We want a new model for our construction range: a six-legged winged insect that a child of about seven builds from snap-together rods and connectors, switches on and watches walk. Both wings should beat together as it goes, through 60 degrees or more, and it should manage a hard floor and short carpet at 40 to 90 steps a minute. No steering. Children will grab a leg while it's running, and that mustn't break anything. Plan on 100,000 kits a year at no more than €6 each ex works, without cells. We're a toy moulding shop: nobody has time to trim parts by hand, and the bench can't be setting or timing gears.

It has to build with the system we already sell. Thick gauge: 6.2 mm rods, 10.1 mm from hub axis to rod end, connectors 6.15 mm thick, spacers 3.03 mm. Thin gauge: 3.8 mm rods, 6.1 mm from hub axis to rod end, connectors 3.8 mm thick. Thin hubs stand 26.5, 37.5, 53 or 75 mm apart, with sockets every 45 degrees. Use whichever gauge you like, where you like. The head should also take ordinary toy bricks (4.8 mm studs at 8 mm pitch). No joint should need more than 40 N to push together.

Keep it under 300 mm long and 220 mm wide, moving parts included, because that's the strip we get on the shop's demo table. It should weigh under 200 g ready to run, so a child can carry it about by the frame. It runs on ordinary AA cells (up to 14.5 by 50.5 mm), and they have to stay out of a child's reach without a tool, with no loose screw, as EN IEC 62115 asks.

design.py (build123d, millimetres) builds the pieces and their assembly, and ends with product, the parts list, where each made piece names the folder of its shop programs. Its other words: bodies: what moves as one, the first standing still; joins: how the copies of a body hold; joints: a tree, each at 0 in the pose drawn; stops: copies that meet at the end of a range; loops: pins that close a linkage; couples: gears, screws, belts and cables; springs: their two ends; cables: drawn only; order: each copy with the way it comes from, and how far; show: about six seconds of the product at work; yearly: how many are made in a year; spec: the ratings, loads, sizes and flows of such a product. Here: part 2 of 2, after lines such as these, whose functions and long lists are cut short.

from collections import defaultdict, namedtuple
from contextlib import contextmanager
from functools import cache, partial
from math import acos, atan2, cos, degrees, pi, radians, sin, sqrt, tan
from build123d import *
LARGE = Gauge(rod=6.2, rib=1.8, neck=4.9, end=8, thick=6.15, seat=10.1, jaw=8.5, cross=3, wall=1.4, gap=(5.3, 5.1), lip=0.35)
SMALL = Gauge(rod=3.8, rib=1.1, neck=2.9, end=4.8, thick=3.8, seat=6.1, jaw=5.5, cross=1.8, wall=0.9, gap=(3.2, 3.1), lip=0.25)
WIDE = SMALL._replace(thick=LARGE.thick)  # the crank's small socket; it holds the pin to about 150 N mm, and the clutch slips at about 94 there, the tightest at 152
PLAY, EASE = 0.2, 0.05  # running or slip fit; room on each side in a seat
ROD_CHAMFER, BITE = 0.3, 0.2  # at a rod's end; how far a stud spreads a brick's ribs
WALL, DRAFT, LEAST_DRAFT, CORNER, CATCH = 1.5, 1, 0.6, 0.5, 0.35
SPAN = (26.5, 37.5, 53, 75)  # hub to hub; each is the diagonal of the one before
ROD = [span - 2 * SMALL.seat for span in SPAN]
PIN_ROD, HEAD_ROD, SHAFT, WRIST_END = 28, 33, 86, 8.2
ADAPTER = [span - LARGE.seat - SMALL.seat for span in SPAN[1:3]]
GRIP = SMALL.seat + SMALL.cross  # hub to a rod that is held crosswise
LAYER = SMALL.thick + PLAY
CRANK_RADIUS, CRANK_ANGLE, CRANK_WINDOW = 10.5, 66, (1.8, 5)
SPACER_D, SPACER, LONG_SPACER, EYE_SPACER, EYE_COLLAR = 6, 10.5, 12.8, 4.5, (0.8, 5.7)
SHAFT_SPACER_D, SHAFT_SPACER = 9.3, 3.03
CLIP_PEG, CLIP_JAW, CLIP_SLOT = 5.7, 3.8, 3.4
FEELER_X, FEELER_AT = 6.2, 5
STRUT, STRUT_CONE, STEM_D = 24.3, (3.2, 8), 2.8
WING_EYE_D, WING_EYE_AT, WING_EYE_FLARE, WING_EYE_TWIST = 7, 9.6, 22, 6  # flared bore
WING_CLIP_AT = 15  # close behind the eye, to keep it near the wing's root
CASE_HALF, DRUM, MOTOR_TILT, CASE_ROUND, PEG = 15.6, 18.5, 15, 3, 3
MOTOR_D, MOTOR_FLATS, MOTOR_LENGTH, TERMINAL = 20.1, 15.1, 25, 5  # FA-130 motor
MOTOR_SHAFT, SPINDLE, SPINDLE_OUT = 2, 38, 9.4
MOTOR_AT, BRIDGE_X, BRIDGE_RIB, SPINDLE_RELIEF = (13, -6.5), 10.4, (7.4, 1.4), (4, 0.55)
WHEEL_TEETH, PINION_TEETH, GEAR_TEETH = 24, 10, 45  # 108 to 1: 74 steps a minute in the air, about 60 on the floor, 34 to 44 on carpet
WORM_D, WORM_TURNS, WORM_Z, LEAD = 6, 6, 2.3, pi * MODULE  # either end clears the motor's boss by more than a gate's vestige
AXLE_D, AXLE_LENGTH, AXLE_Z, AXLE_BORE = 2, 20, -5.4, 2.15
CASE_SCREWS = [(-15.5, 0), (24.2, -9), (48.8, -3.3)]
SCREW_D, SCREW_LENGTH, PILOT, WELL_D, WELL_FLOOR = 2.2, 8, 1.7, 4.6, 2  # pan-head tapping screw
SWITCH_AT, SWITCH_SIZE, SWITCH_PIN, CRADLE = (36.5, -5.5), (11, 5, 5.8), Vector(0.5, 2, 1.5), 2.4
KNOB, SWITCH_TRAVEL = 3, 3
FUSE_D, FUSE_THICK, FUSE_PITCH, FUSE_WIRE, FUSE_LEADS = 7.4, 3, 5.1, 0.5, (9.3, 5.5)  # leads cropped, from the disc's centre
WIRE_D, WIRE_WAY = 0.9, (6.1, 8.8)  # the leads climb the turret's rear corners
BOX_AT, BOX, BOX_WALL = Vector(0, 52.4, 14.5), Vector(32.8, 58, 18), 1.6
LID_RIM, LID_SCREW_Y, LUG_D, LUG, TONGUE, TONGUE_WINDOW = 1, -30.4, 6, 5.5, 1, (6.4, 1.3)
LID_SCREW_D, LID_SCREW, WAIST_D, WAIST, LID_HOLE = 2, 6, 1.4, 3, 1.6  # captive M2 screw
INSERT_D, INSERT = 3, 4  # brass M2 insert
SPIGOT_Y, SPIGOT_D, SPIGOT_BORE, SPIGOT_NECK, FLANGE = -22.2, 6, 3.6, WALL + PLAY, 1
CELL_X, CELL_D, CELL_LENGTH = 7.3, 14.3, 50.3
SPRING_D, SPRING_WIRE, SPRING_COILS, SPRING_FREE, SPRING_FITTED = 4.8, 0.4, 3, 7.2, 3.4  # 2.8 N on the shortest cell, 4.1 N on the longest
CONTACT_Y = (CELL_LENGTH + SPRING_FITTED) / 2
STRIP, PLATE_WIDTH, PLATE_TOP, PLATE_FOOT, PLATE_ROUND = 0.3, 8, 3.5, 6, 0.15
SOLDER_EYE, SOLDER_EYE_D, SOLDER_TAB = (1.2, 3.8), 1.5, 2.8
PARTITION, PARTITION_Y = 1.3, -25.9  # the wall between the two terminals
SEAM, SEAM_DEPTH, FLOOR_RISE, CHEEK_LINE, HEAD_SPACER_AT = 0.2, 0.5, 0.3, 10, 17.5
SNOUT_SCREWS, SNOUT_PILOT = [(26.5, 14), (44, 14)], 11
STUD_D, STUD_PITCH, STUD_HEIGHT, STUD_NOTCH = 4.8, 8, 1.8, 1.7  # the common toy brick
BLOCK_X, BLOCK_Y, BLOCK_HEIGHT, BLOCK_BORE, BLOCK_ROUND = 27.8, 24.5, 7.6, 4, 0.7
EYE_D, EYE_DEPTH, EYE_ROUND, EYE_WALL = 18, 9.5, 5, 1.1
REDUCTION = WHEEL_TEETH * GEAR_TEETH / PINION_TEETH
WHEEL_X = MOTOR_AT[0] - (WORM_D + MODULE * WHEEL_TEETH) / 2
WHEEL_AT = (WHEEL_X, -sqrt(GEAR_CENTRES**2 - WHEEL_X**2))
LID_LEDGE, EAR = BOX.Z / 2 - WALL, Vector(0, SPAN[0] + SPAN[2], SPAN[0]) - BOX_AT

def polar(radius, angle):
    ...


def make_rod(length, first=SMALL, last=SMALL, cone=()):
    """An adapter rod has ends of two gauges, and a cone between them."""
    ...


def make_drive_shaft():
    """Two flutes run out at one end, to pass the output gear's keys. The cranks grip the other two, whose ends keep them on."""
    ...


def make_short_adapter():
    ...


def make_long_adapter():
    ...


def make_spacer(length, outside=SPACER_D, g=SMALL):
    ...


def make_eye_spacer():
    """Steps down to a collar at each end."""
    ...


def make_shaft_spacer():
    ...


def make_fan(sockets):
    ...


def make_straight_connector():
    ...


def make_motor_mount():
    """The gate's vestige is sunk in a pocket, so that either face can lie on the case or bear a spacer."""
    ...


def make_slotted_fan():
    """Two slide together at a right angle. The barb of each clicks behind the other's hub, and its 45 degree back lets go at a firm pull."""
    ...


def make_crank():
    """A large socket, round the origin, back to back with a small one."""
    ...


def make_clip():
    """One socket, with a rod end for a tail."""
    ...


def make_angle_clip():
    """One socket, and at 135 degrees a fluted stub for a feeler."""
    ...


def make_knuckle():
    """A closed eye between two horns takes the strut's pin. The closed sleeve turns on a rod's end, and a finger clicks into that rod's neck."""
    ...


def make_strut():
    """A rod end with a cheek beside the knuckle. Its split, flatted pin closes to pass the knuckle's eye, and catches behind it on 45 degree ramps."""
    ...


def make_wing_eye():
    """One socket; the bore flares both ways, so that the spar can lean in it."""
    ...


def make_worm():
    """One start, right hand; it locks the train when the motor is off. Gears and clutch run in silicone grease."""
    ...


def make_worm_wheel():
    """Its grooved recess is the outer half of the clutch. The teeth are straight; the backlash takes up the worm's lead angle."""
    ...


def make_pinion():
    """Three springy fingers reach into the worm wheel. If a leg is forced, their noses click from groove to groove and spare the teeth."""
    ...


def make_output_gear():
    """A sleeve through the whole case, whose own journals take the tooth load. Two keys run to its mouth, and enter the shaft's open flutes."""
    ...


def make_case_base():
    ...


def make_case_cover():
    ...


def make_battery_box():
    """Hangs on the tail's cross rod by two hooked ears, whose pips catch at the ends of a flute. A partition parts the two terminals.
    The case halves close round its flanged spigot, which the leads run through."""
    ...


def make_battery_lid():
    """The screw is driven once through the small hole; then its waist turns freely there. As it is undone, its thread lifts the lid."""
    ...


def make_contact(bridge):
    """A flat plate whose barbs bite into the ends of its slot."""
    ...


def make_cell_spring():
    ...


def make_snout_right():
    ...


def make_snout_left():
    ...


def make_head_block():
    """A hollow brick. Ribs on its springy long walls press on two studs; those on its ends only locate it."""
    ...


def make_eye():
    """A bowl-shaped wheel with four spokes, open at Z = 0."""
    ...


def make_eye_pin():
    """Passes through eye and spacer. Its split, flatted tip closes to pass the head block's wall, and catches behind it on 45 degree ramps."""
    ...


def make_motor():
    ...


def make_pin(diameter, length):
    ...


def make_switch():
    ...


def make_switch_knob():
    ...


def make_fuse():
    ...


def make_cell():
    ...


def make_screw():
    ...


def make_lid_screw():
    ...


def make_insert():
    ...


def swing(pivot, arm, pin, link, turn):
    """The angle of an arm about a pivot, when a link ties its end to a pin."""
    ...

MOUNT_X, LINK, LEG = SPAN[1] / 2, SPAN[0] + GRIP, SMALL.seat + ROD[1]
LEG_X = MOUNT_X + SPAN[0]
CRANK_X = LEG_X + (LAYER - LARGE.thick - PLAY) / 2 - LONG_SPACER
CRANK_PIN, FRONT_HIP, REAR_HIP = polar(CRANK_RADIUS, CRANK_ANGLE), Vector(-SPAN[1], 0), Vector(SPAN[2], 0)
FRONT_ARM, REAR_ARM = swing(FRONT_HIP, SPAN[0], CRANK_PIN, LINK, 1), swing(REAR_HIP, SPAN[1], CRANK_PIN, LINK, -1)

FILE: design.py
FRONT_LINK, REAR_LINK = swing(CRANK_PIN, LINK, FRONT_HIP, SPAN[0], -1), swing(CRANK_PIN, LINK, REAR_HIP, SPAN[1], 1)
FRONT_HEEL, REAR_HEEL = (hip + polar(LEG, a) + polar(SMALL.rod / 2 - ROD_CHAMFER, a + 90) for hip, a in ((FRONT_HIP, FRONT_ARM + 180), (REAR_HIP, REAR_ARM + 135)))

SLOPE = degrees(atan2(REAR_HEEL.Y - FRONT_HEEL.Y, REAR_HEEL.X - FRONT_HEEL.X))
STANCE = Pos(0, FRONT_HEEL.X, 0) * Rot(-SLOPE, 0, 0) * Pos(0, -FRONT_HEEL.X, -FRONT_HEEL.Y)  # on its front and rear feet

OUT, BACK, UP = Vector(1, 0, 0), Vector(0, 1, 0), Vector(0, 0, 1)
OUTWARD, FORWARD = (OUT + BACK).normalized(), (OUT - BACK).normalized()  # across a wing's hinge, and along it
WING_ROOT = Plane(Vector(MOUNT_X, 0, SPAN[1]) + OUTWARD * (PIN_ROD + 2 * SMALL.seat - MOUNT_X * sqrt(2)), OUTWARD, FORWARD).offset(-LAYER)
WRIST, LEVER = CRANK_PIN + polar(LINK, REAR_LINK), Vector(WING_EYE_AT, GRIP / sqrt(2))
KNUCKLE_AT = Vector(LEG_X + 2 * LAYER + WRIST_END - PIN_ROD - SMALL.seat, WRIST.X, WRIST.Y)
STRUT_FOOT = WING_ROOT.to_local_coords(KNUCKLE_AT)
LIFT = swing(Vector(), LEVER.length, Vector(STRUT_FOOT.X, STRUT_FOOT.Y), sqrt(STRUT**2 - STRUT_FOOT.Z**2), 1) - degrees(atan2(LEVER.Y, LEVER.X))
RAISED = WING_ROOT.location * Rot(0, 0, LIFT)
DOWN = (KNUCKLE_AT - (RAISED * Pos(LEVER)).position).normalized()  # along a strut
SQUARE = OUT.cross(DOWN).normalized()  # along its pin
NUDGE, CLEAR = 7, 120  # moves that free a piece from its socket, and from the model
CELL_TILTS, LID_TILT = (18, 8), 8
SIDES = {1: "left", -1: "right"}
FLIP, INTERLOCK = Rot(180, 0, 0), Rot(0, 0, 180) * Rot(90, 0, 0)


def side_on(x, point=Vector(), angle=0):
    return Plane.YZ.location * Pos(point.X, point.Y, x) * Rot(0, 0, angle)


def toward(place, angle=0):
    return (place * Pos(polar(1, angle))).position - place.position


def normal(place):
    return place.z_axis.direction


def end_in(hub, angle, g=SMALL):
    """Place of a rod whose end is in a socket."""
    return hub.place * Rot(0, 0, angle) * Pos(g.seat, 0)


def on_end(rod, length, angle, roll=0):
    """Place of a connector whose socket holds a rod's far end."""
    return rod.place * Pos(length + SMALL.seat, 0) * Rot(roll, 0, 180 - angle)


def across(place, angle, start, radius=GRIP):
    """Place of a rod that lies crosswise in a socket."""
    return place * Rot(0, 0, angle) * Pos(radius, 0, start) * Rot(0, -90, 0) * Rot(45, 0, 0)


def threaded(rod, along, roll=0):
    """Place of a hub or spacer on a rod."""
    return rod.place * Pos(along, 0) * Rot(roll, 90, 0)


def astride(rod, along, roll, angle=0):
    """Place of a connector whose socket grips a rod crosswise."""
    return threaded(rod, along, roll) * Pos(-GRIP, 0) * Rot(0, 0, -angle)


def spot(point, side=1):
    return (STANCE * Pos(side * point.X, point.Y, point.Z)).position


def course(way, side=1):
    return spot(way, side) - STANCE.position


# The building instructions. Each step gives a copy its place, the way it comes from, what holds it, and its body.
# Places are those of the left side; rods and connectors are symmetric, so the right side takes the same ones.
Copy = namedtuple("Copy", "name place")
places, bodies, joins, joints, loops, order = defaultdict(list), defaultdict(list, frame=[]), [], [], [], []


def approach(way, side):
    """A direction, or a list of moves from the place outward."""
    return {"path": [course(move, side) for move in way]} if isinstance(way, list) else {"from": course(way, side), "travel": CLEAR}


def put(piece, place, way, *holders, how="snap", body="frame", side=1):
    places[piece].append(Plane(spot(place.position, side), course(toward(place), side), side * course(normal(place), side)).location)
    name = f"{piece}-{len(places[piece])}"
    bodies[body].append(name)
    joins.extend([name, holder.name, how] for holder in holders)
    if way is None:
        order[-1]["put"].append(name)
    else:
        order.append({"put": [name], **approach(way, side)})
    return Copy(name, place)


@contextmanager
def built_aside(name, way, side=1):
    first = len(order)
    yield
    order[first:] = [{"group": name, "steps": order[first:]}, {"put": ["@" + name], **approach(way, side)}]


def hinge(body, on, at, axis, side=1, **more):
    joints.append({"name": body, "type": "hinge", "on": on, "moves": body, "at": spot(at.position, side), "axis": course(axis, side), **more})


def close_loop(first, second, at, side, **more):
    loops.append({"between": [first, second], "at": spot(at.position, side), "axis": OUT, **more})


CASE = side_on(0, angle=MOTOR_TILT)
MOTOR, SWITCH = CASE * Pos(MOTOR_AT) * Rot(90, 0, 0), side_on(0, Vector(SWITCH_AT))
MESH = MOTOR_TILT + degrees(atan2(WHEEL_AT[1], WHEEL_X))
WHEEL_ANGLE = MESH - MOTOR_TILT + 180 + 180 / PINION_TEETH - (CRANK_ANGLE + 45 - MESH) * GEAR_TEETH / PINION_TEETH
WORM_ANGLE = 180 + WHEEL_TEETH * WHEEL_ANGLE - 360 * (MOTOR_AT[1] - WORM_Z - WHEEL_AT[1]) / LEAD
WHEEL = CASE * Pos(WHEEL_AT) * Rot(0, 0, WHEEL_ANGLE)
MIDDLE_PIN = SWITCH.position + UP * (SWITCH_SIZE[1] + SWITCH_PIN.Y / 2)
FUSE = Pos(MIDDLE_PIN + (SWITCH_PIN.Z / 2 - FUSE_LEADS[0], SWITCH_TRAVEL - (SWITCH_PIN.X + FUSE_WIRE + FUSE_PITCH) / 2, 0))
PLUS, MINUS, BRIDGE = (Plane(BOX_AT + (x, y, 0), -UP, z).location for x, y, z in
                       ((CELL_X, -CONTACT_Y - STRIP, BACK), (-CELL_X, -CONTACT_Y, -BACK), (CELL_X, CONTACT_Y, BACK)))


def build_power_unit():
    put("Case base", CASE, OUT)
    put("Axle", WHEEL * Pos(0, 0, AXLE_Z), OUT)
    with built_aside("motor", OUT):
        put("Motor", MOTOR, OUT)
        spindle = put("Motor shaft", MOTOR * Pos(0, 0, SPINDLE_OUT - SPINDLE), None, body="motor")
        put("Worm", MOTOR * Pos(0, 0, WORM_Z) * Rot(0, 0, WORM_ANGLE), normal(MOTOR), spindle, how="press", body="motor")
    put("Worm wheel", WHEEL, OUT, body="wheel")
    put("Pinion", WHEEL, OUT, body="wheel")
    put("Output gear", side_on(0, angle=CRANK_ANGLE + 45), OUT, body="crank")
    with built_aside("switch", OUT):
        switch = put("Switch", SWITCH, OUT)
        put("Switch knob", SWITCH * Pos(-SWITCH_TRAVEL / 2, 0), None, body="switch")
        put("Fuse", FUSE, UP, switch, how="solder")
    with built_aside("battery box", OUT):
        box = put("Battery box", Pos(BOX_AT), UP)
        put("Insert", Pos(BOX_AT + (0, LID_SCREW_Y, LID_LEDGE)), UP, box, how="press")
        put("Terminal", PLUS, UP, box, how="press")
        for piece, place, inward in (("Terminal", MINUS, BACK), ("Bridge contact", BRIDGE, -BACK)):
            with built_aside(f"{piece} with spring", UP):
                put("Cell spring", place * FLIP, inward, put(piece, place, UP, box, how="press"), how="solder")
    put("Case cover", CASE, OUT)
    for point in CASE_SCREWS:
        put("Screw", side_on(WELL_FLOOR, Vector(point)), OUT)
    shaft = put("Drive shaft", Pos(-SHAFT / 2, 0) * Rot(CRANK_ANGLE + 45, 0, 0), -OUT, body="crank")
    hinge("motor", "frame", MOTOR, normal(MOTOR))
    hinge("wheel", "frame", WHEEL, OUT)
    hinge("crank", "frame", CASE, OUT)
    return box, shaft


def fit_cells():
    """Each cell is set base first against its spring and swung down. The lid's tongue slides in on a slant, under the tail's cross rod."""
    def swing_in(piece, place, path, pivot, axis, angle):
        put(piece, place, path)
        order[-1]["turn"] = {"at": spot(place.position + pivot), "axis": axis, "angle": angle}

    for end, tilt in zip((-1, 1), CELL_TILTS):
        base = Pos(BOX_AT + (end * CELL_X, end * (CELL_LENGTH - CONTACT_Y), 0)) * Rot(end * 90, 0, 0)
        swing_in("Cell", base, [UP * CLEAR], -UP * SPRING_D / 2, -end * OUT, tilt)
    slant = UP * tan(radians(LID_TILT)) - BACK
    swing_in("Battery lid", Pos(BOX_AT + UP * LID_LEDGE), [slant * NUDGE, UP * CLEAR], BACK * (BOX.Y / 2 - LID_RIM), -OUT, LID_TILT)
    put("Lid screw", Pos(BOX_AT + (0, LID_SCREW_Y, BOX.Z / 2)), UP)


def build_flank(side):
    """A mount with four adapter rods: to the shoulder, the wing post, the back and the rump. A brace closes the last two to a triangle.
    The mount slips over the case's pegs, which take the motor's torque; the rods from flank to flank keep it there."""
    fit = partial(put, side=side)
    mount = fit("Motor mount", side_on(MOUNT_X), OUT)  # pegs
    fore, post, slant = (fit("Red adapter", end_in(mount, angle, LARGE), OUT, mount) for angle in (180, 90, 45))
    aft = fit("Green adapter", end_in(mount, 0, LARGE), OUT, mount)
    shoulder = fit("Red fan", on_end(fore, ADAPTER[0], 90, 90), UP, fore)
    back = fit("Red fan", on_end(slant, ADAPTER[0], 0), OUT, slant)
    rump = fit("Grey slotted fan", on_end(aft, ADAPTER[1], 90), OUT, aft)
    fit("Black rod 25", end_in(rump, 45), OUT, rump, back)
    haunch = fit("Blue slotted fan", rump.place * INTERLOCK, -UP, rump)
    spine = fit("Grey rod 41", end_in(back, 135), OUT, back)
    tail = fit("Red fan", on_end(spine, ROD[2], 45), OUT, spine)
    return namedtuple("Flank", "shoulder post haunch tail")(shoulder, post, haunch, tail)

def build_legs(side, flank, shaft):
    """The crank pin carries the middle leg, whose top rocks the rear leg, and a link that rocks the front leg."""
    front, link, middle, rear = (f"{SIDES[side]} {name}" for name in ("front leg", "front link", "middle leg", "rear leg"))
    fit = partial(put, side=side)
    front_axle = fit("Black rod 14", end_in(flank.shoulder, 0), UP, flank.shoulder)
    rear_axle = fit("Black rod 14", end_in(flank.haunch, 90), BACK, flank.haunch)

    fit = partial(put, side=side, body="crank")
    for count in (1.5, 0.5):
        fit("Shaft spacer", side_on(CRANK_X - LARGE.thick / 2 - count * (SHAFT_SPACER + PLAY / 2)), OUT)
    crank = fit("Crank", place := side_on(CRANK_X, angle=CRANK_ANGLE), toward(place), shaft)
    held, margin = SMALL.end + WIDE.thick / 2, SMALL.end + SMALL.thick / 2
    pin = fit("Grey rod 41", across(crank.place, 0, -held, CRANK_RADIUS), toward(place), crank)
    fit("Long spacer", threaded(pin, held + (WIDE.thick + PLAY + LONG_SPACER) / 2), OUT)

    fit = partial(put, side=side, body=front)
    knee = fit("Red fan", place := side_on(LEG_X, FRONT_HIP, FRONT_ARM) * Rot(-90, 0, 0), normal(place), front_axle)
    fit("Gold rod 25", end_in(knee, 180), normal(place), knee)
    thigh = fit("Black rod 14", end_in(knee, 0), normal(place), knee)
    front_eye = fit("Green eye", on_end(thigh, ROD[0], 0, 90), OUT, thigh)

    fit = partial(put, side=side, body=rear)
    hock = fit("Blue slotted fan", place := side_on(LEG_X, REAR_HIP, REAR_ARM) * Rot(-90, 0, 0), -normal(place), rear_axle)
    heel = fit("Grey slotted fan", place * INTERLOCK, -toward(place), hock)
    fit("Gold rod 25", end_in(heel, 45), OUT, heel)
    thigh = fit("Black rod 25", end_in(hock, 0), -normal(place), hock)

    def connecting_rod(body, hub_piece, place, end_pin):
        fit, far = partial(put, side=side, body=body), place * Pos(SPAN[0], 0)
        bar = fit("Purple connector", far, [-toward(far) * NUDGE, OUT * CLEAR], end_pin)
        hub = fit(hub_piece, place, OUT)
        fit("Black rod 14", end_in(hub, 0), OUT, hub, bar)
        return hub

    fit = partial(put, side=side, body=middle)
    fore, aft = side_on(LEG_X + LAYER, CRANK_PIN, FRONT_LINK), side_on(LEG_X + 2 * LAYER, CRANK_PIN, REAR_LINK) * FLIP
    with built_aside(f"{SIDES[side]} wrist", OUT, side):
        rear_eye = fit("Green eye", on_end(thigh, ROD[1], 0, 90), OUT, thigh, body=rear)
        wrist = fit("Gold rod 28", across(aft, 0, -WRIST_END, LINK), OUT)
        knuckle = fit("Knuckle", Plane(KNUCKLE_AT, OUT, -SQUARE).location, -OUT, wrist, body=f"{SIDES[side]} knuckle")
    big_end = connecting_rod(link, "Green eye", fore, fit("Gold rod 25", across(fore, 0, margin - ROD[1], LINK), OUT, body=link))
    hip = connecting_rod(middle, "Pale fan", aft, wrist)
    fit("Gold rod 25", end_in(hip, 135), OUT, hip)
    fit("Clip", place := astride(wrist, WRIST_END + 3 * LAYER, -45), [-toward(place) * NUDGE, UP * CLEAR], wrist)
    fit("Clip", place := astride(pin, ROD[2] - margin, -45), -toward(place), pin, body="crank")

    for body, on, hub in ((link, "crank", big_end), (middle, "crank", hip), (front, "frame", knee), (rear, "frame", hock)):
        hinge(body, on, hub.place, OUT, side)  # no range: the links, not stops, keep the front leg within 48 degrees and the rear within 33
    close_loop(link, front, front_eye.place, side)
    close_loop(middle, rear, rear_eye.place, side)
    return knuckle


def build_wing(side, post, knuckle):
    """The wing turns with its hinge rod in two eyes. A strut from the middle leg's cross pin lifts it."""
    wing, swivel, strut = (f"{SIDES[side]} {name}" for name in ("wing", "knuckle", "strut"))
    fit, flap = partial(put, side=side), partial(put, side=side, body=wing)
    overhang, loop = (ROD[2] - SPAN[0]) / 2, RAISED * Pos(LEVER)
    with built_aside(wing, [OUTWARD * LAYER, UP * CLEAR], side):
        pivot = flap("Grey rod 41", RAISED * Pos(0, 0, -overhang) * Rot(0, -90, 0), FORWARD)
        rear_root = flap("Orange fan", place := astride(pivot, overhang, -45), -toward(place), pivot)
        eye = fit("Green eye", threaded(pivot, overhang + LAYER, 180 - LIFT), FORWARD)
        stay = fit("Gold rod 28", end_in(eye, 0), FORWARD, eye)
        saddle = fit("Red fan", on_end(post, ADAPTER[0], 90, 45), -OUTWARD, post)
        eye = fit("Green eye", threaded(pivot, overhang + LAYER + GRIP, 180 - LIFT), FORWARD)
        fit("Black rod 14", end_in(eye, 0) * Rot(45, 0, 0), FORWARD, eye, saddle)
        flap("Spacer", threaded(pivot, overhang + SPAN[0] - (LAYER + SPACER) / 2), FORWARD)
        front_root = flap("Orange fan", astride(pivot, overhang + SPAN[0], -45), -toward(place), pivot)
        rear_spar = flap("Grey rod 41", end_in(rear_root, 45) * Rot(45, 0, 0), -FORWARD, rear_root)
        ring = fit("Wing eye", Plane(loop.position, DOWN, toward(RAISED) - DOWN * DOWN.dot(toward(RAISED))).location * Rot(WING_EYE_TWIST, 0, 0), toward(RAISED), body=strut)
        flap("Clip", place := astride(rear_spar, WING_CLIP_AT, 45), -toward(place), rear_spar)
        stub = flap("Black rod 14", end_in(front_root, 45), FORWARD, front_root)
        face = toward(RAISED, 90)
        elbow = flap("Red fan", on_end(stub, ROD[0], 0, 90), face, stub)
        front_spar = flap("Grey rod 41", end_in(elbow, 180), face, elbow)
        tip = flap("Pale fan", on_end(front_spar, ROD[2], 0), face, front_spar)
        bend = flap("Pale fan", on_end(rear_spar, ROD[2], 135, 45), face, rear_spar)
        flap("Gold rod 25", end_in(tip, 45), face, tip, bend)
        flap("Gold rod 25", end_in(elbow, 135), face, elbow, bend)
    fit("Strut", Plane(KNUCKLE_AT, -DOWN, SQUARE.cross(DOWN)).location, [SQUARE * NUDGE, UP * CLEAR], knuckle, ring, body=strut)
    # No ranges: the linkage keeps the wing within 71 degrees, the knuckle within 62 and the strut within 14
    hinge(wing, "frame", eye.place, FORWARD, side)
    hinge(swivel, f"{SIDES[side]} middle leg", knuckle.place * Pos(GRIP, 0), OUT, side)
    hinge(strut, swivel, knuckle.place, SQUARE, side)
    close_loop(wing, strut, loop, side, type="ball")  # an eye on the spar, which can also slide about 1.5 mm each way
    return stay


def build_tail(box, left, right):
    put("Blue rod 41", across(left.place, 45, -MOUNT_X - ROD[2] / 2, 0), OUT, box)
    bar = put("Red rod 63", across(left.place, 180, -MOUNT_X - ROD[3] / 2), toward(left.place, 180), left, right)
    clip = put("Red clip", place := astride(bar, ROD[3] / 2, 225), -toward(place), bar)
    fan = put("Red fan", place * Pos(-WALL - CLIP_PEG, 0) * Rot(0, 0, 180), [OUT * NUDGE, UP * CLEAR], clip)
    stalk = put("Black rod 14", end_in(fan, 0), OUT, fan)
    holder = put("Crank", stalk.place * Pos(ROD[0] + CRANK_RADIUS - SMALL.cross, 0) * Rot(90, 0, 180), toward(stalk.place, 90), stalk)
    put("Green adapter", holder.place * Pos(LARGE.cross, 0) * Rot(0, 0, 180), normal(holder.place), holder)


def build_neck(side, shoulder):
    fit = partial(put, side=side)
    post = fit("Red rod 25", across(shoulder.place, 135, SMALL.thick / 2 + SPACER + SMALL.jaw - ROD[1]), [toward(shoulder.place, 135) * NUDGE, UP * CLEAR], shoulder)
    fit("Spacer", threaded(post, ROD[1] - SMALL.jaw - SPACER / 2), UP)
    top = on_end(post, ROD[1], 0).position
    return fit("Red fan", side_on(top.X, Vector(top.Y, top.Z), 135), [OUT * NUDGE, UP * CLEAR], post)


def build_head(necks):
    collar = put("Gold rod 41", across(necks[1].place, 45, -necks[1].place.position.X - ROD[2] / 2), -BACK, *necks.values())
    ahead = toward(necks[1].place, 90)
    head = Plane(necks[1].place.position - OUT * necks[1].place.position.X, ahead, -OUT).location
    for side in SIDES:
        fit = partial(put, side=side)
        clip = fit("Angle clip", astride(collar, ROD[2] / 2 + FEELER_X, 225), [-UP * NUDGE, -BACK * CLEAR], collar)
        spread = (OUT + toward(head, 90)).normalized()
        bar = fit("Purple connector", Plane(clip.place.position + ahead * FEELER_AT + spread * GRIP, spread, ahead).location, spread, clip)
        fit("Grey rod 41", end_in(bar, 0), ahead, bar)

    def head_rod(side, *halves):
        with built_aside(f"{SIDES[side]} head rod", OUT, side):
            rod = put("White rod 33", end_in(necks[side], 90), OUT, necks[side], *halves, side=side)
            put("Spacer", threaded(rod, HEAD_SPACER_AT), ahead, side=side)
        return rod

    rod = head_rod(-1)
    with built_aside("snout", OUT):
        halves = {-1: put("Snout right", head, -OUT, rod), 1: put("Snout left", head, OUT)}
        for point in SNOUT_SCREWS:
            put("Screw", head * Pos(*point, -WELL_FLOOR) * FLIP, OUT)
    head_rod(1, halves[1])
    for side in SIDES:
        fit = partial(put, side=side)
        seat = head * Pos(BLOCK_X, BLOCK_Y, -side * STUD_PITCH / 2) * Rot(-90, 0, 0)
        block = put("Head block", seat, normal(seat), halves[side], how="press")
        face = head * Pos(BLOCK_X, BLOCK_Y + BLOCK_BORE, -STUD_PITCH)
        with built_aside(eye := f"{SIDES[side]} eye", OUT, side):
            pin = fit("Eye pin", face * Pos(0, 0, -EYE_SPACER - EYE_DEPTH - PLAY) * Rot(0, -90, 0), OUT, block)
            fit("Eye", pin.place * Rot(0, 90 * side, 0), -OUT, body=eye)
            fit("Eye spacer", threaded(pin, EYE_DEPTH + (EYE_SPACER + PLAY) / 2), -OUT)
        hinge(eye, "frame", threaded(pin, EYE_DEPTH / 2), OUT, side)


def build_insect():
    box, shaft = build_power_unit()
    flanks = {side: build_flank(side) for side in SIDES}
    put("Black rod 25", end_in(flanks[1].shoulder, 180), UP, *(flank.shoulder for flank in flanks.values()))
    build_tail(box, *(flank.tail for flank in flanks.values()))
    stays = [build_wing(side, flank.post, build_legs(side, flank, shaft)) for side, flank in flanks.items()]
    put("Red fan", Pos(0, -MOUNT_X, SPAN[1]), UP, *stays)
    build_head({side: build_neck(side, flank.shoulder) for side, flank in flanks.items()})
    fit_cells()


def lead(colour, *stations):
    return {"d": WIRE_D, "finish": f"{colour} plastic", "through": [["frame", spot(at), course(way)] for at, way in stations]}


def wiring():
    """Plus terminal to the fuse, which hangs on the switch's rear pin; the middle pin to the motor; the minus terminal to the motor."""
    outlet, level = BOX_AT + (0, SPIGOT_Y, -BOX.Z / 2), MIDDLE_PIN.Z + SWITCH_PIN.Y / 2 + WIRE_D / 3
    fuse_lead = FUSE.position + (FUSE_LEADS[1] - WIRE_D, -FUSE_PITCH / 2, WIRE_D / 2)

    def out_of_box(terminal, side):
        eye, aside = terminal * Pos(*SOLDER_EYE, STRIP / 2), OUT * side * (WIRE_D + PLAY) / 2
        beside_partition = BOX_AT + (side * (PARTITION + WIRE_D + PLAY) / 2, WIRE_D / 2 - CONTACT_Y, -CELL_D / 4)
        return [(eye.position + BACK * WIRE_D / 2, -side * OUT), (beside_partition, -UP), *((outlet + aside + UP * z, -UP) for z in (BOX_WALL, -SPIGOT_NECK))]

    def up_to_motor(side):
        climb = [MOTOR * Pos(WIRE_WAY[0], side * WIRE_WAY[1], z) for z in (-MOTOR_LENGTH / 3, 2 * WIRE_D - MOTOR_LENGTH)]
        terminal = MOTOR * Pos(TERMINAL, side * TERMINAL, -MOTOR_LENGTH - WIRE_D)
        return [(Vector(side * SPIGOT_D, outlet.Y - SPIGOT_D, level), -BACK), *((at.position, -normal(MOTOR)) for at in climb), (terminal.position, -side * OUT)]

    return [lead("red", *out_of_box(PLUS, 1), (outlet + (0, SPIGOT_BORE / 2, level - outlet.Z), BACK - OUT), (fuse_lead, -OUT)),
            lead("red", (MIDDLE_PIN + OUT * WIRE_D, OUT), (Vector(SPIGOT_D, MIDDLE_PIN.Y - SWITCH_TRAVEL, level), -BACK), *up_to_motor(1)),
            lead("black", *out_of_box(MINUS, -1), *up_to_motor(-1))]


def copies(name, piece):
    return [place * piece for place in places[name]]


build_insect()

if __name__ == "__main__":
    rod_14, rod_25, rod_41, rod_63 = map(make_rod, ROD)
    slotted_fan, clip = make_slotted_fan(), make_clip()
    assembly = Compound(children=[
        *copies("Black rod 14", rod_14),  # Black rod 14
        *copies("Black rod 25", rod_25),  # Black rod 25
        *copies("Gold rod 25", rod_25),  # Gold rod 25
        *copies("Red rod 25", rod_25),  # Red rod 25
        *copies("Gold rod 28", make_rod(PIN_ROD)),  # Gold rod 28
        *copies("Grey rod 41", rod_41),  # Grey rod 41
        *copies("Gold rod 41", rod_41),  # Gold rod 41
        *copies("Blue rod 41", rod_41),  # Blue rod 41
        *copies("White rod 33", make_rod(HEAD_ROD)),  # White rod 33
        *copies("Red rod 63", rod_63),  # Red rod 63
        *copies("Drive shaft", make_drive_shaft()),  # Drive shaft
        *copies("Red adapter", make_short_adapter()),  # Red adapter
        *copies("Green adapter", make_long_adapter()),  # Green adapter
        *copies("Strut", make_strut()),  # Strut
        *copies("Green eye", make_fan(1)),  # Green eye
        *copies("Orange fan", make_fan(2)),  # Orange fan
        *copies("Pale fan", make_fan(4)),  # Pale fan
        *copies("Red fan", make_fan(5)),  # Red fan
        *copies("Purple connector", make_straight_connector()),  # Purple connector
        *copies("Grey slotted fan", slotted_fan),  # Grey slotted fan
        *copies("Blue slotted fan", slotted_fan),  # Blue slotted fan
        *copies("Motor mount", make_motor_mount()),  # Motor mount
        *copies("Crank", make_crank()),  # Crank
        *copies("Clip", clip),  # Clip
        *copies("Red clip", clip),  # Red clip
        *copies("Angle clip", make_angle_clip()),  # Angle clip
        *copies("Knuckle", make_knuckle()),  # Knuckle
        *copies("Wing eye", make_wing_eye()),  # Wing eye
        *copies("Spacer", make_spacer(SPACER)),  # Spacer
        *copies("Long spacer", make_spacer(LONG_SPACER)),  # Long spacer
        *copies("Eye spacer", make_eye_spacer()),  # Eye spacer
        *copies("Shaft spacer", make_shaft_spacer()),  # Shaft spacer
        *copies("Snout right", make_snout_right()),  # Snout right
        *copies("Snout left", make_snout_left()),  # Snout left
        *copies("Head block", make_head_block()),  # Head block
        *copies("Eye", make_eye()),  # Eye
        *copies("Eye pin", make_eye_pin()),  # Eye pin
        *copies("Case base", make_case_base()),  # Case base
        *copies("Case cover", make_case_cover()),  # Case cover
        *copies("Worm", make_worm()),  # Worm
        *copies("Worm wheel", make_worm_wheel()),  # Worm wheel
        *copies("Pinion", make_pinion()),  # Pinion
        *copies("Output gear", make_output_gear()),  # Output gear
        *copies("Battery box", make_battery_box()),  # Battery box
        *copies("Battery lid", make_battery_lid()),  # Battery lid
        *copies("Terminal", make_contact(bridge=False)),  # Terminal
        *copies("Bridge contact", make_contact(bridge=True)),  # Bridge contact
        *copies("Cell spring", make_cell_spring()),  # Cell spring
        *copies("Motor", make_motor()),  # Motor
        *copies("Motor shaft", make_pin(MOTOR_SHAFT, SPINDLE)),  # Motor shaft
        *copies("Axle", make_pin(AXLE_D, AXLE_LENGTH)),  # Axle
        *copies("Switch", make_switch()),  # Switch
        *copies("Switch knob", make_switch_knob()),  # Switch knob
        *copies("Fuse", make_fuse()),  # Fuse
        *copies("Cell", make_cell()),  # Cell
        *copies("Screw", make_screw()),  # Screw
        *copies("Lid screw", make_lid_screw()),  # Lid screw
        *copies("Insert", make_insert()),  # Insert
    ])

ACETAL, STRIP_STEEL, SPRING_STEEL = "acetal (POM)", "steel DC01", "spring steel"
RED, GOLD, GREY, BLACK, PALE, GREEN, LIME, SILVER, JADE = "#c9232b", "#dca226", "#8e8e93", "#242426", "#c6c4ba", "#1c8a54", "#c4d434", "#b8b8bc", "#0c9c64"

MOULDED = {
    ACETAL: [("Black rod 14", "rod_14", BLACK), ("Black rod 25", "rod_25", BLACK), ("Gold rod 25", "rod_25", GOLD), ("Red rod 25", "rod_25", RED),
             ("Gold rod 28", "rod_28", GOLD), ("Grey rod 41", "rod_41", GREY), ("Gold rod 41", "rod_41", GOLD), ("Blue rod 41", "rod_41", "#2c9cdc"),
             ("White rod 33", "rod_33", "#dcdcdc"), ("Red rod 63", "rod_63", RED), ("Drive shaft", "drive_shaft", GOLD), ("Red adapter", "short_adapter", "#d8444e"),
             ("Strut", "strut", BLACK), ("Green eye", "fan_1", GREEN), ("Orange fan", "fan_2", "#ee7228"), ("Pale fan", "fan_4", PALE), ("Red fan", "fan_5", RED),
             ("Purple connector", "straight_connector", "#5c3292"), ("Grey slotted fan", "slotted_fan", GREY), ("Blue slotted fan", "slotted_fan", "#1c6494"),
             ("Motor mount", "motor_mount", SILVER), ("Crank", "crank", LIME), ("Clip", "clip", "#b4a488"), ("Red clip", "clip", RED), ("Angle clip", "angle_clip", GOLD),
             ("Knuckle", "knuckle", GOLD), ("Wing eye", "wing_eye", GREEN), ("Spacer", "spacer", SILVER), ("Long spacer", "long_spacer", SILVER),
             ("Eye spacer", "eye_spacer", LIME), ("Shaft spacer", "shaft_spacer", "#24789c"), ("Eye pin", "eye_pin", LIME),
             ("Worm", "worm", "white"), ("Pinion", "pinion", "white")],
    "ABS": [("Snout right", "snout_right", RED), ("Snout left", "snout_left", RED), ("Head block", "head_block", PALE), ("Eye", "eye", BLACK),
            ("Case base", "case_base", JADE), ("Case cover", "case_cover", JADE), ("Battery box", "battery_box", RED), ("Battery lid", "battery_lid", RED)],
    "PC": [("Green adapter", "long_adapter", "#7cc024")],
    "PA6": [("Worm wheel", "worm_wheel", "yellow"), ("Output gear", "output_gear", "yellow")],
}
MOTOR_UNIT, SWITCH_UNIT = "DC motor size 130, 3 V 1 W, 8000 rpm, with knurled shaft and suppression capacitor", "slide switch SPDT with detent, 30 V 1 A"

product = {
    "name": "Motorised rod-and-connector walking insect",
    "yearly": 100000,
    "pieces": {
        **{name: {"folder": folder, "material": material, "finish": f"{colour} plastic"} for material, rows in MOULDED.items() for name, folder, colour in rows},
        "Terminal": {"folder": "terminal", "material": STRIP_STEEL, "finish": "nickel"},
        "Bridge contact": {"folder": "bridge_contact", "material": STRIP_STEEL, "finish": "nickel"},
        "Cell spring": {"folder": "cell_spring", "material": SPRING_STEEL, "finish": "nickel"},
        "Motor": {"bought": MOTOR_UNIT, "finish": "zinc steel", "grams": 16},
        "Motor shaft": {"bought": MOTOR_UNIT, "finish": "steel"},
        "Switch": {"bought": SWITCH_UNIT, "finish": "nickel", "grams": 1},
        "Switch knob": {"bought": SWITCH_UNIT, "finish": "black plastic", "grams": 0.1},
        "Fuse": {"bought": "resettable PTC fuse, radial, 60 V, holds 0.4 A, trips at 0.8 A", "finish": "yellow plastic", "grams": 0.3},
        "Axle": {"bought": f"ISO2338 {AXLE_D}x{AXLE_LENGTH}"},
        "Cell": {"bought": "CELL AA", "grams": 23},
        "Screw": {"bought": f"TAPPING {SCREW_D}x{SCREW_LENGTH}"},
        "Lid screw": {"bought": f"captive pan-head screw M{LID_SCREW_D} x {LID_SCREW}, cross recess, waisted shank", "finish": "zinc steel", "grams": 0.2,
                      "threads": [{"male": True, "d": LID_SCREW_D, "pitch": 0.4, "from": [0, 0, -WAIST], "to": [0, 0, -LID_SCREW]}]},
        "Insert": {"bought": f"INSERT M{LID_SCREW_D}x{INSERT}"},
    },
    "bodies": bodies,
    "joins": joins,
    "joints": [*joints, {"name": "switch", "type": "slide", "on": "frame", "moves": "switch", "at": spot(SWITCH.position), "axis": course(BACK), "range": [0, SWITCH_TRAVEL]}],
    "stops": [{"joint": "switch", "at": at, "between": ["Switch knob-1", "Switch-1"]} for at in (0, SWITCH_TRAVEL)],
    "loops": loops,
    "couples": [
        {"follows": "wheel", "drive": "motor", "ratio": 1 / WHEEL_TEETH, "between": ["Worm wheel-1", "Worm-1"]},
        {"follows": "crank", "drive": "wheel", "ratio": -PINION_TEETH / GEAR_TEETH, "between": ["Output gear-1", "Pinion-1"]},
    ],
    "springs": [{"copy": f"Cell spring-{n}", "from": ["frame", place.position], "to": ["frame", place.position + normal(place) * SPRING_FITTED]}
                for n, place in enumerate(places["Cell spring"], 1)],
    "cables": wiring(),
    "order": order,
    "spec": {"volts": 3, "watts": 1, "size": [230, 165, 133], "grams": 170,
             "work": [{"drive": "motor", "by": "motor", "out": "crank", "travel": 360 / REDUCTION, "newtons": 20, "rated": 0.55}]},
    "show": [{"move": {"switch": SWITCH_TRAVEL}, "seconds": 0.4},
             {"move": {"motor": -3 * 360 * REDUCTION}, "seconds": 5.2, "steady": True},
             {"move": {"switch": 0}, "seconds": 0.4}],
}
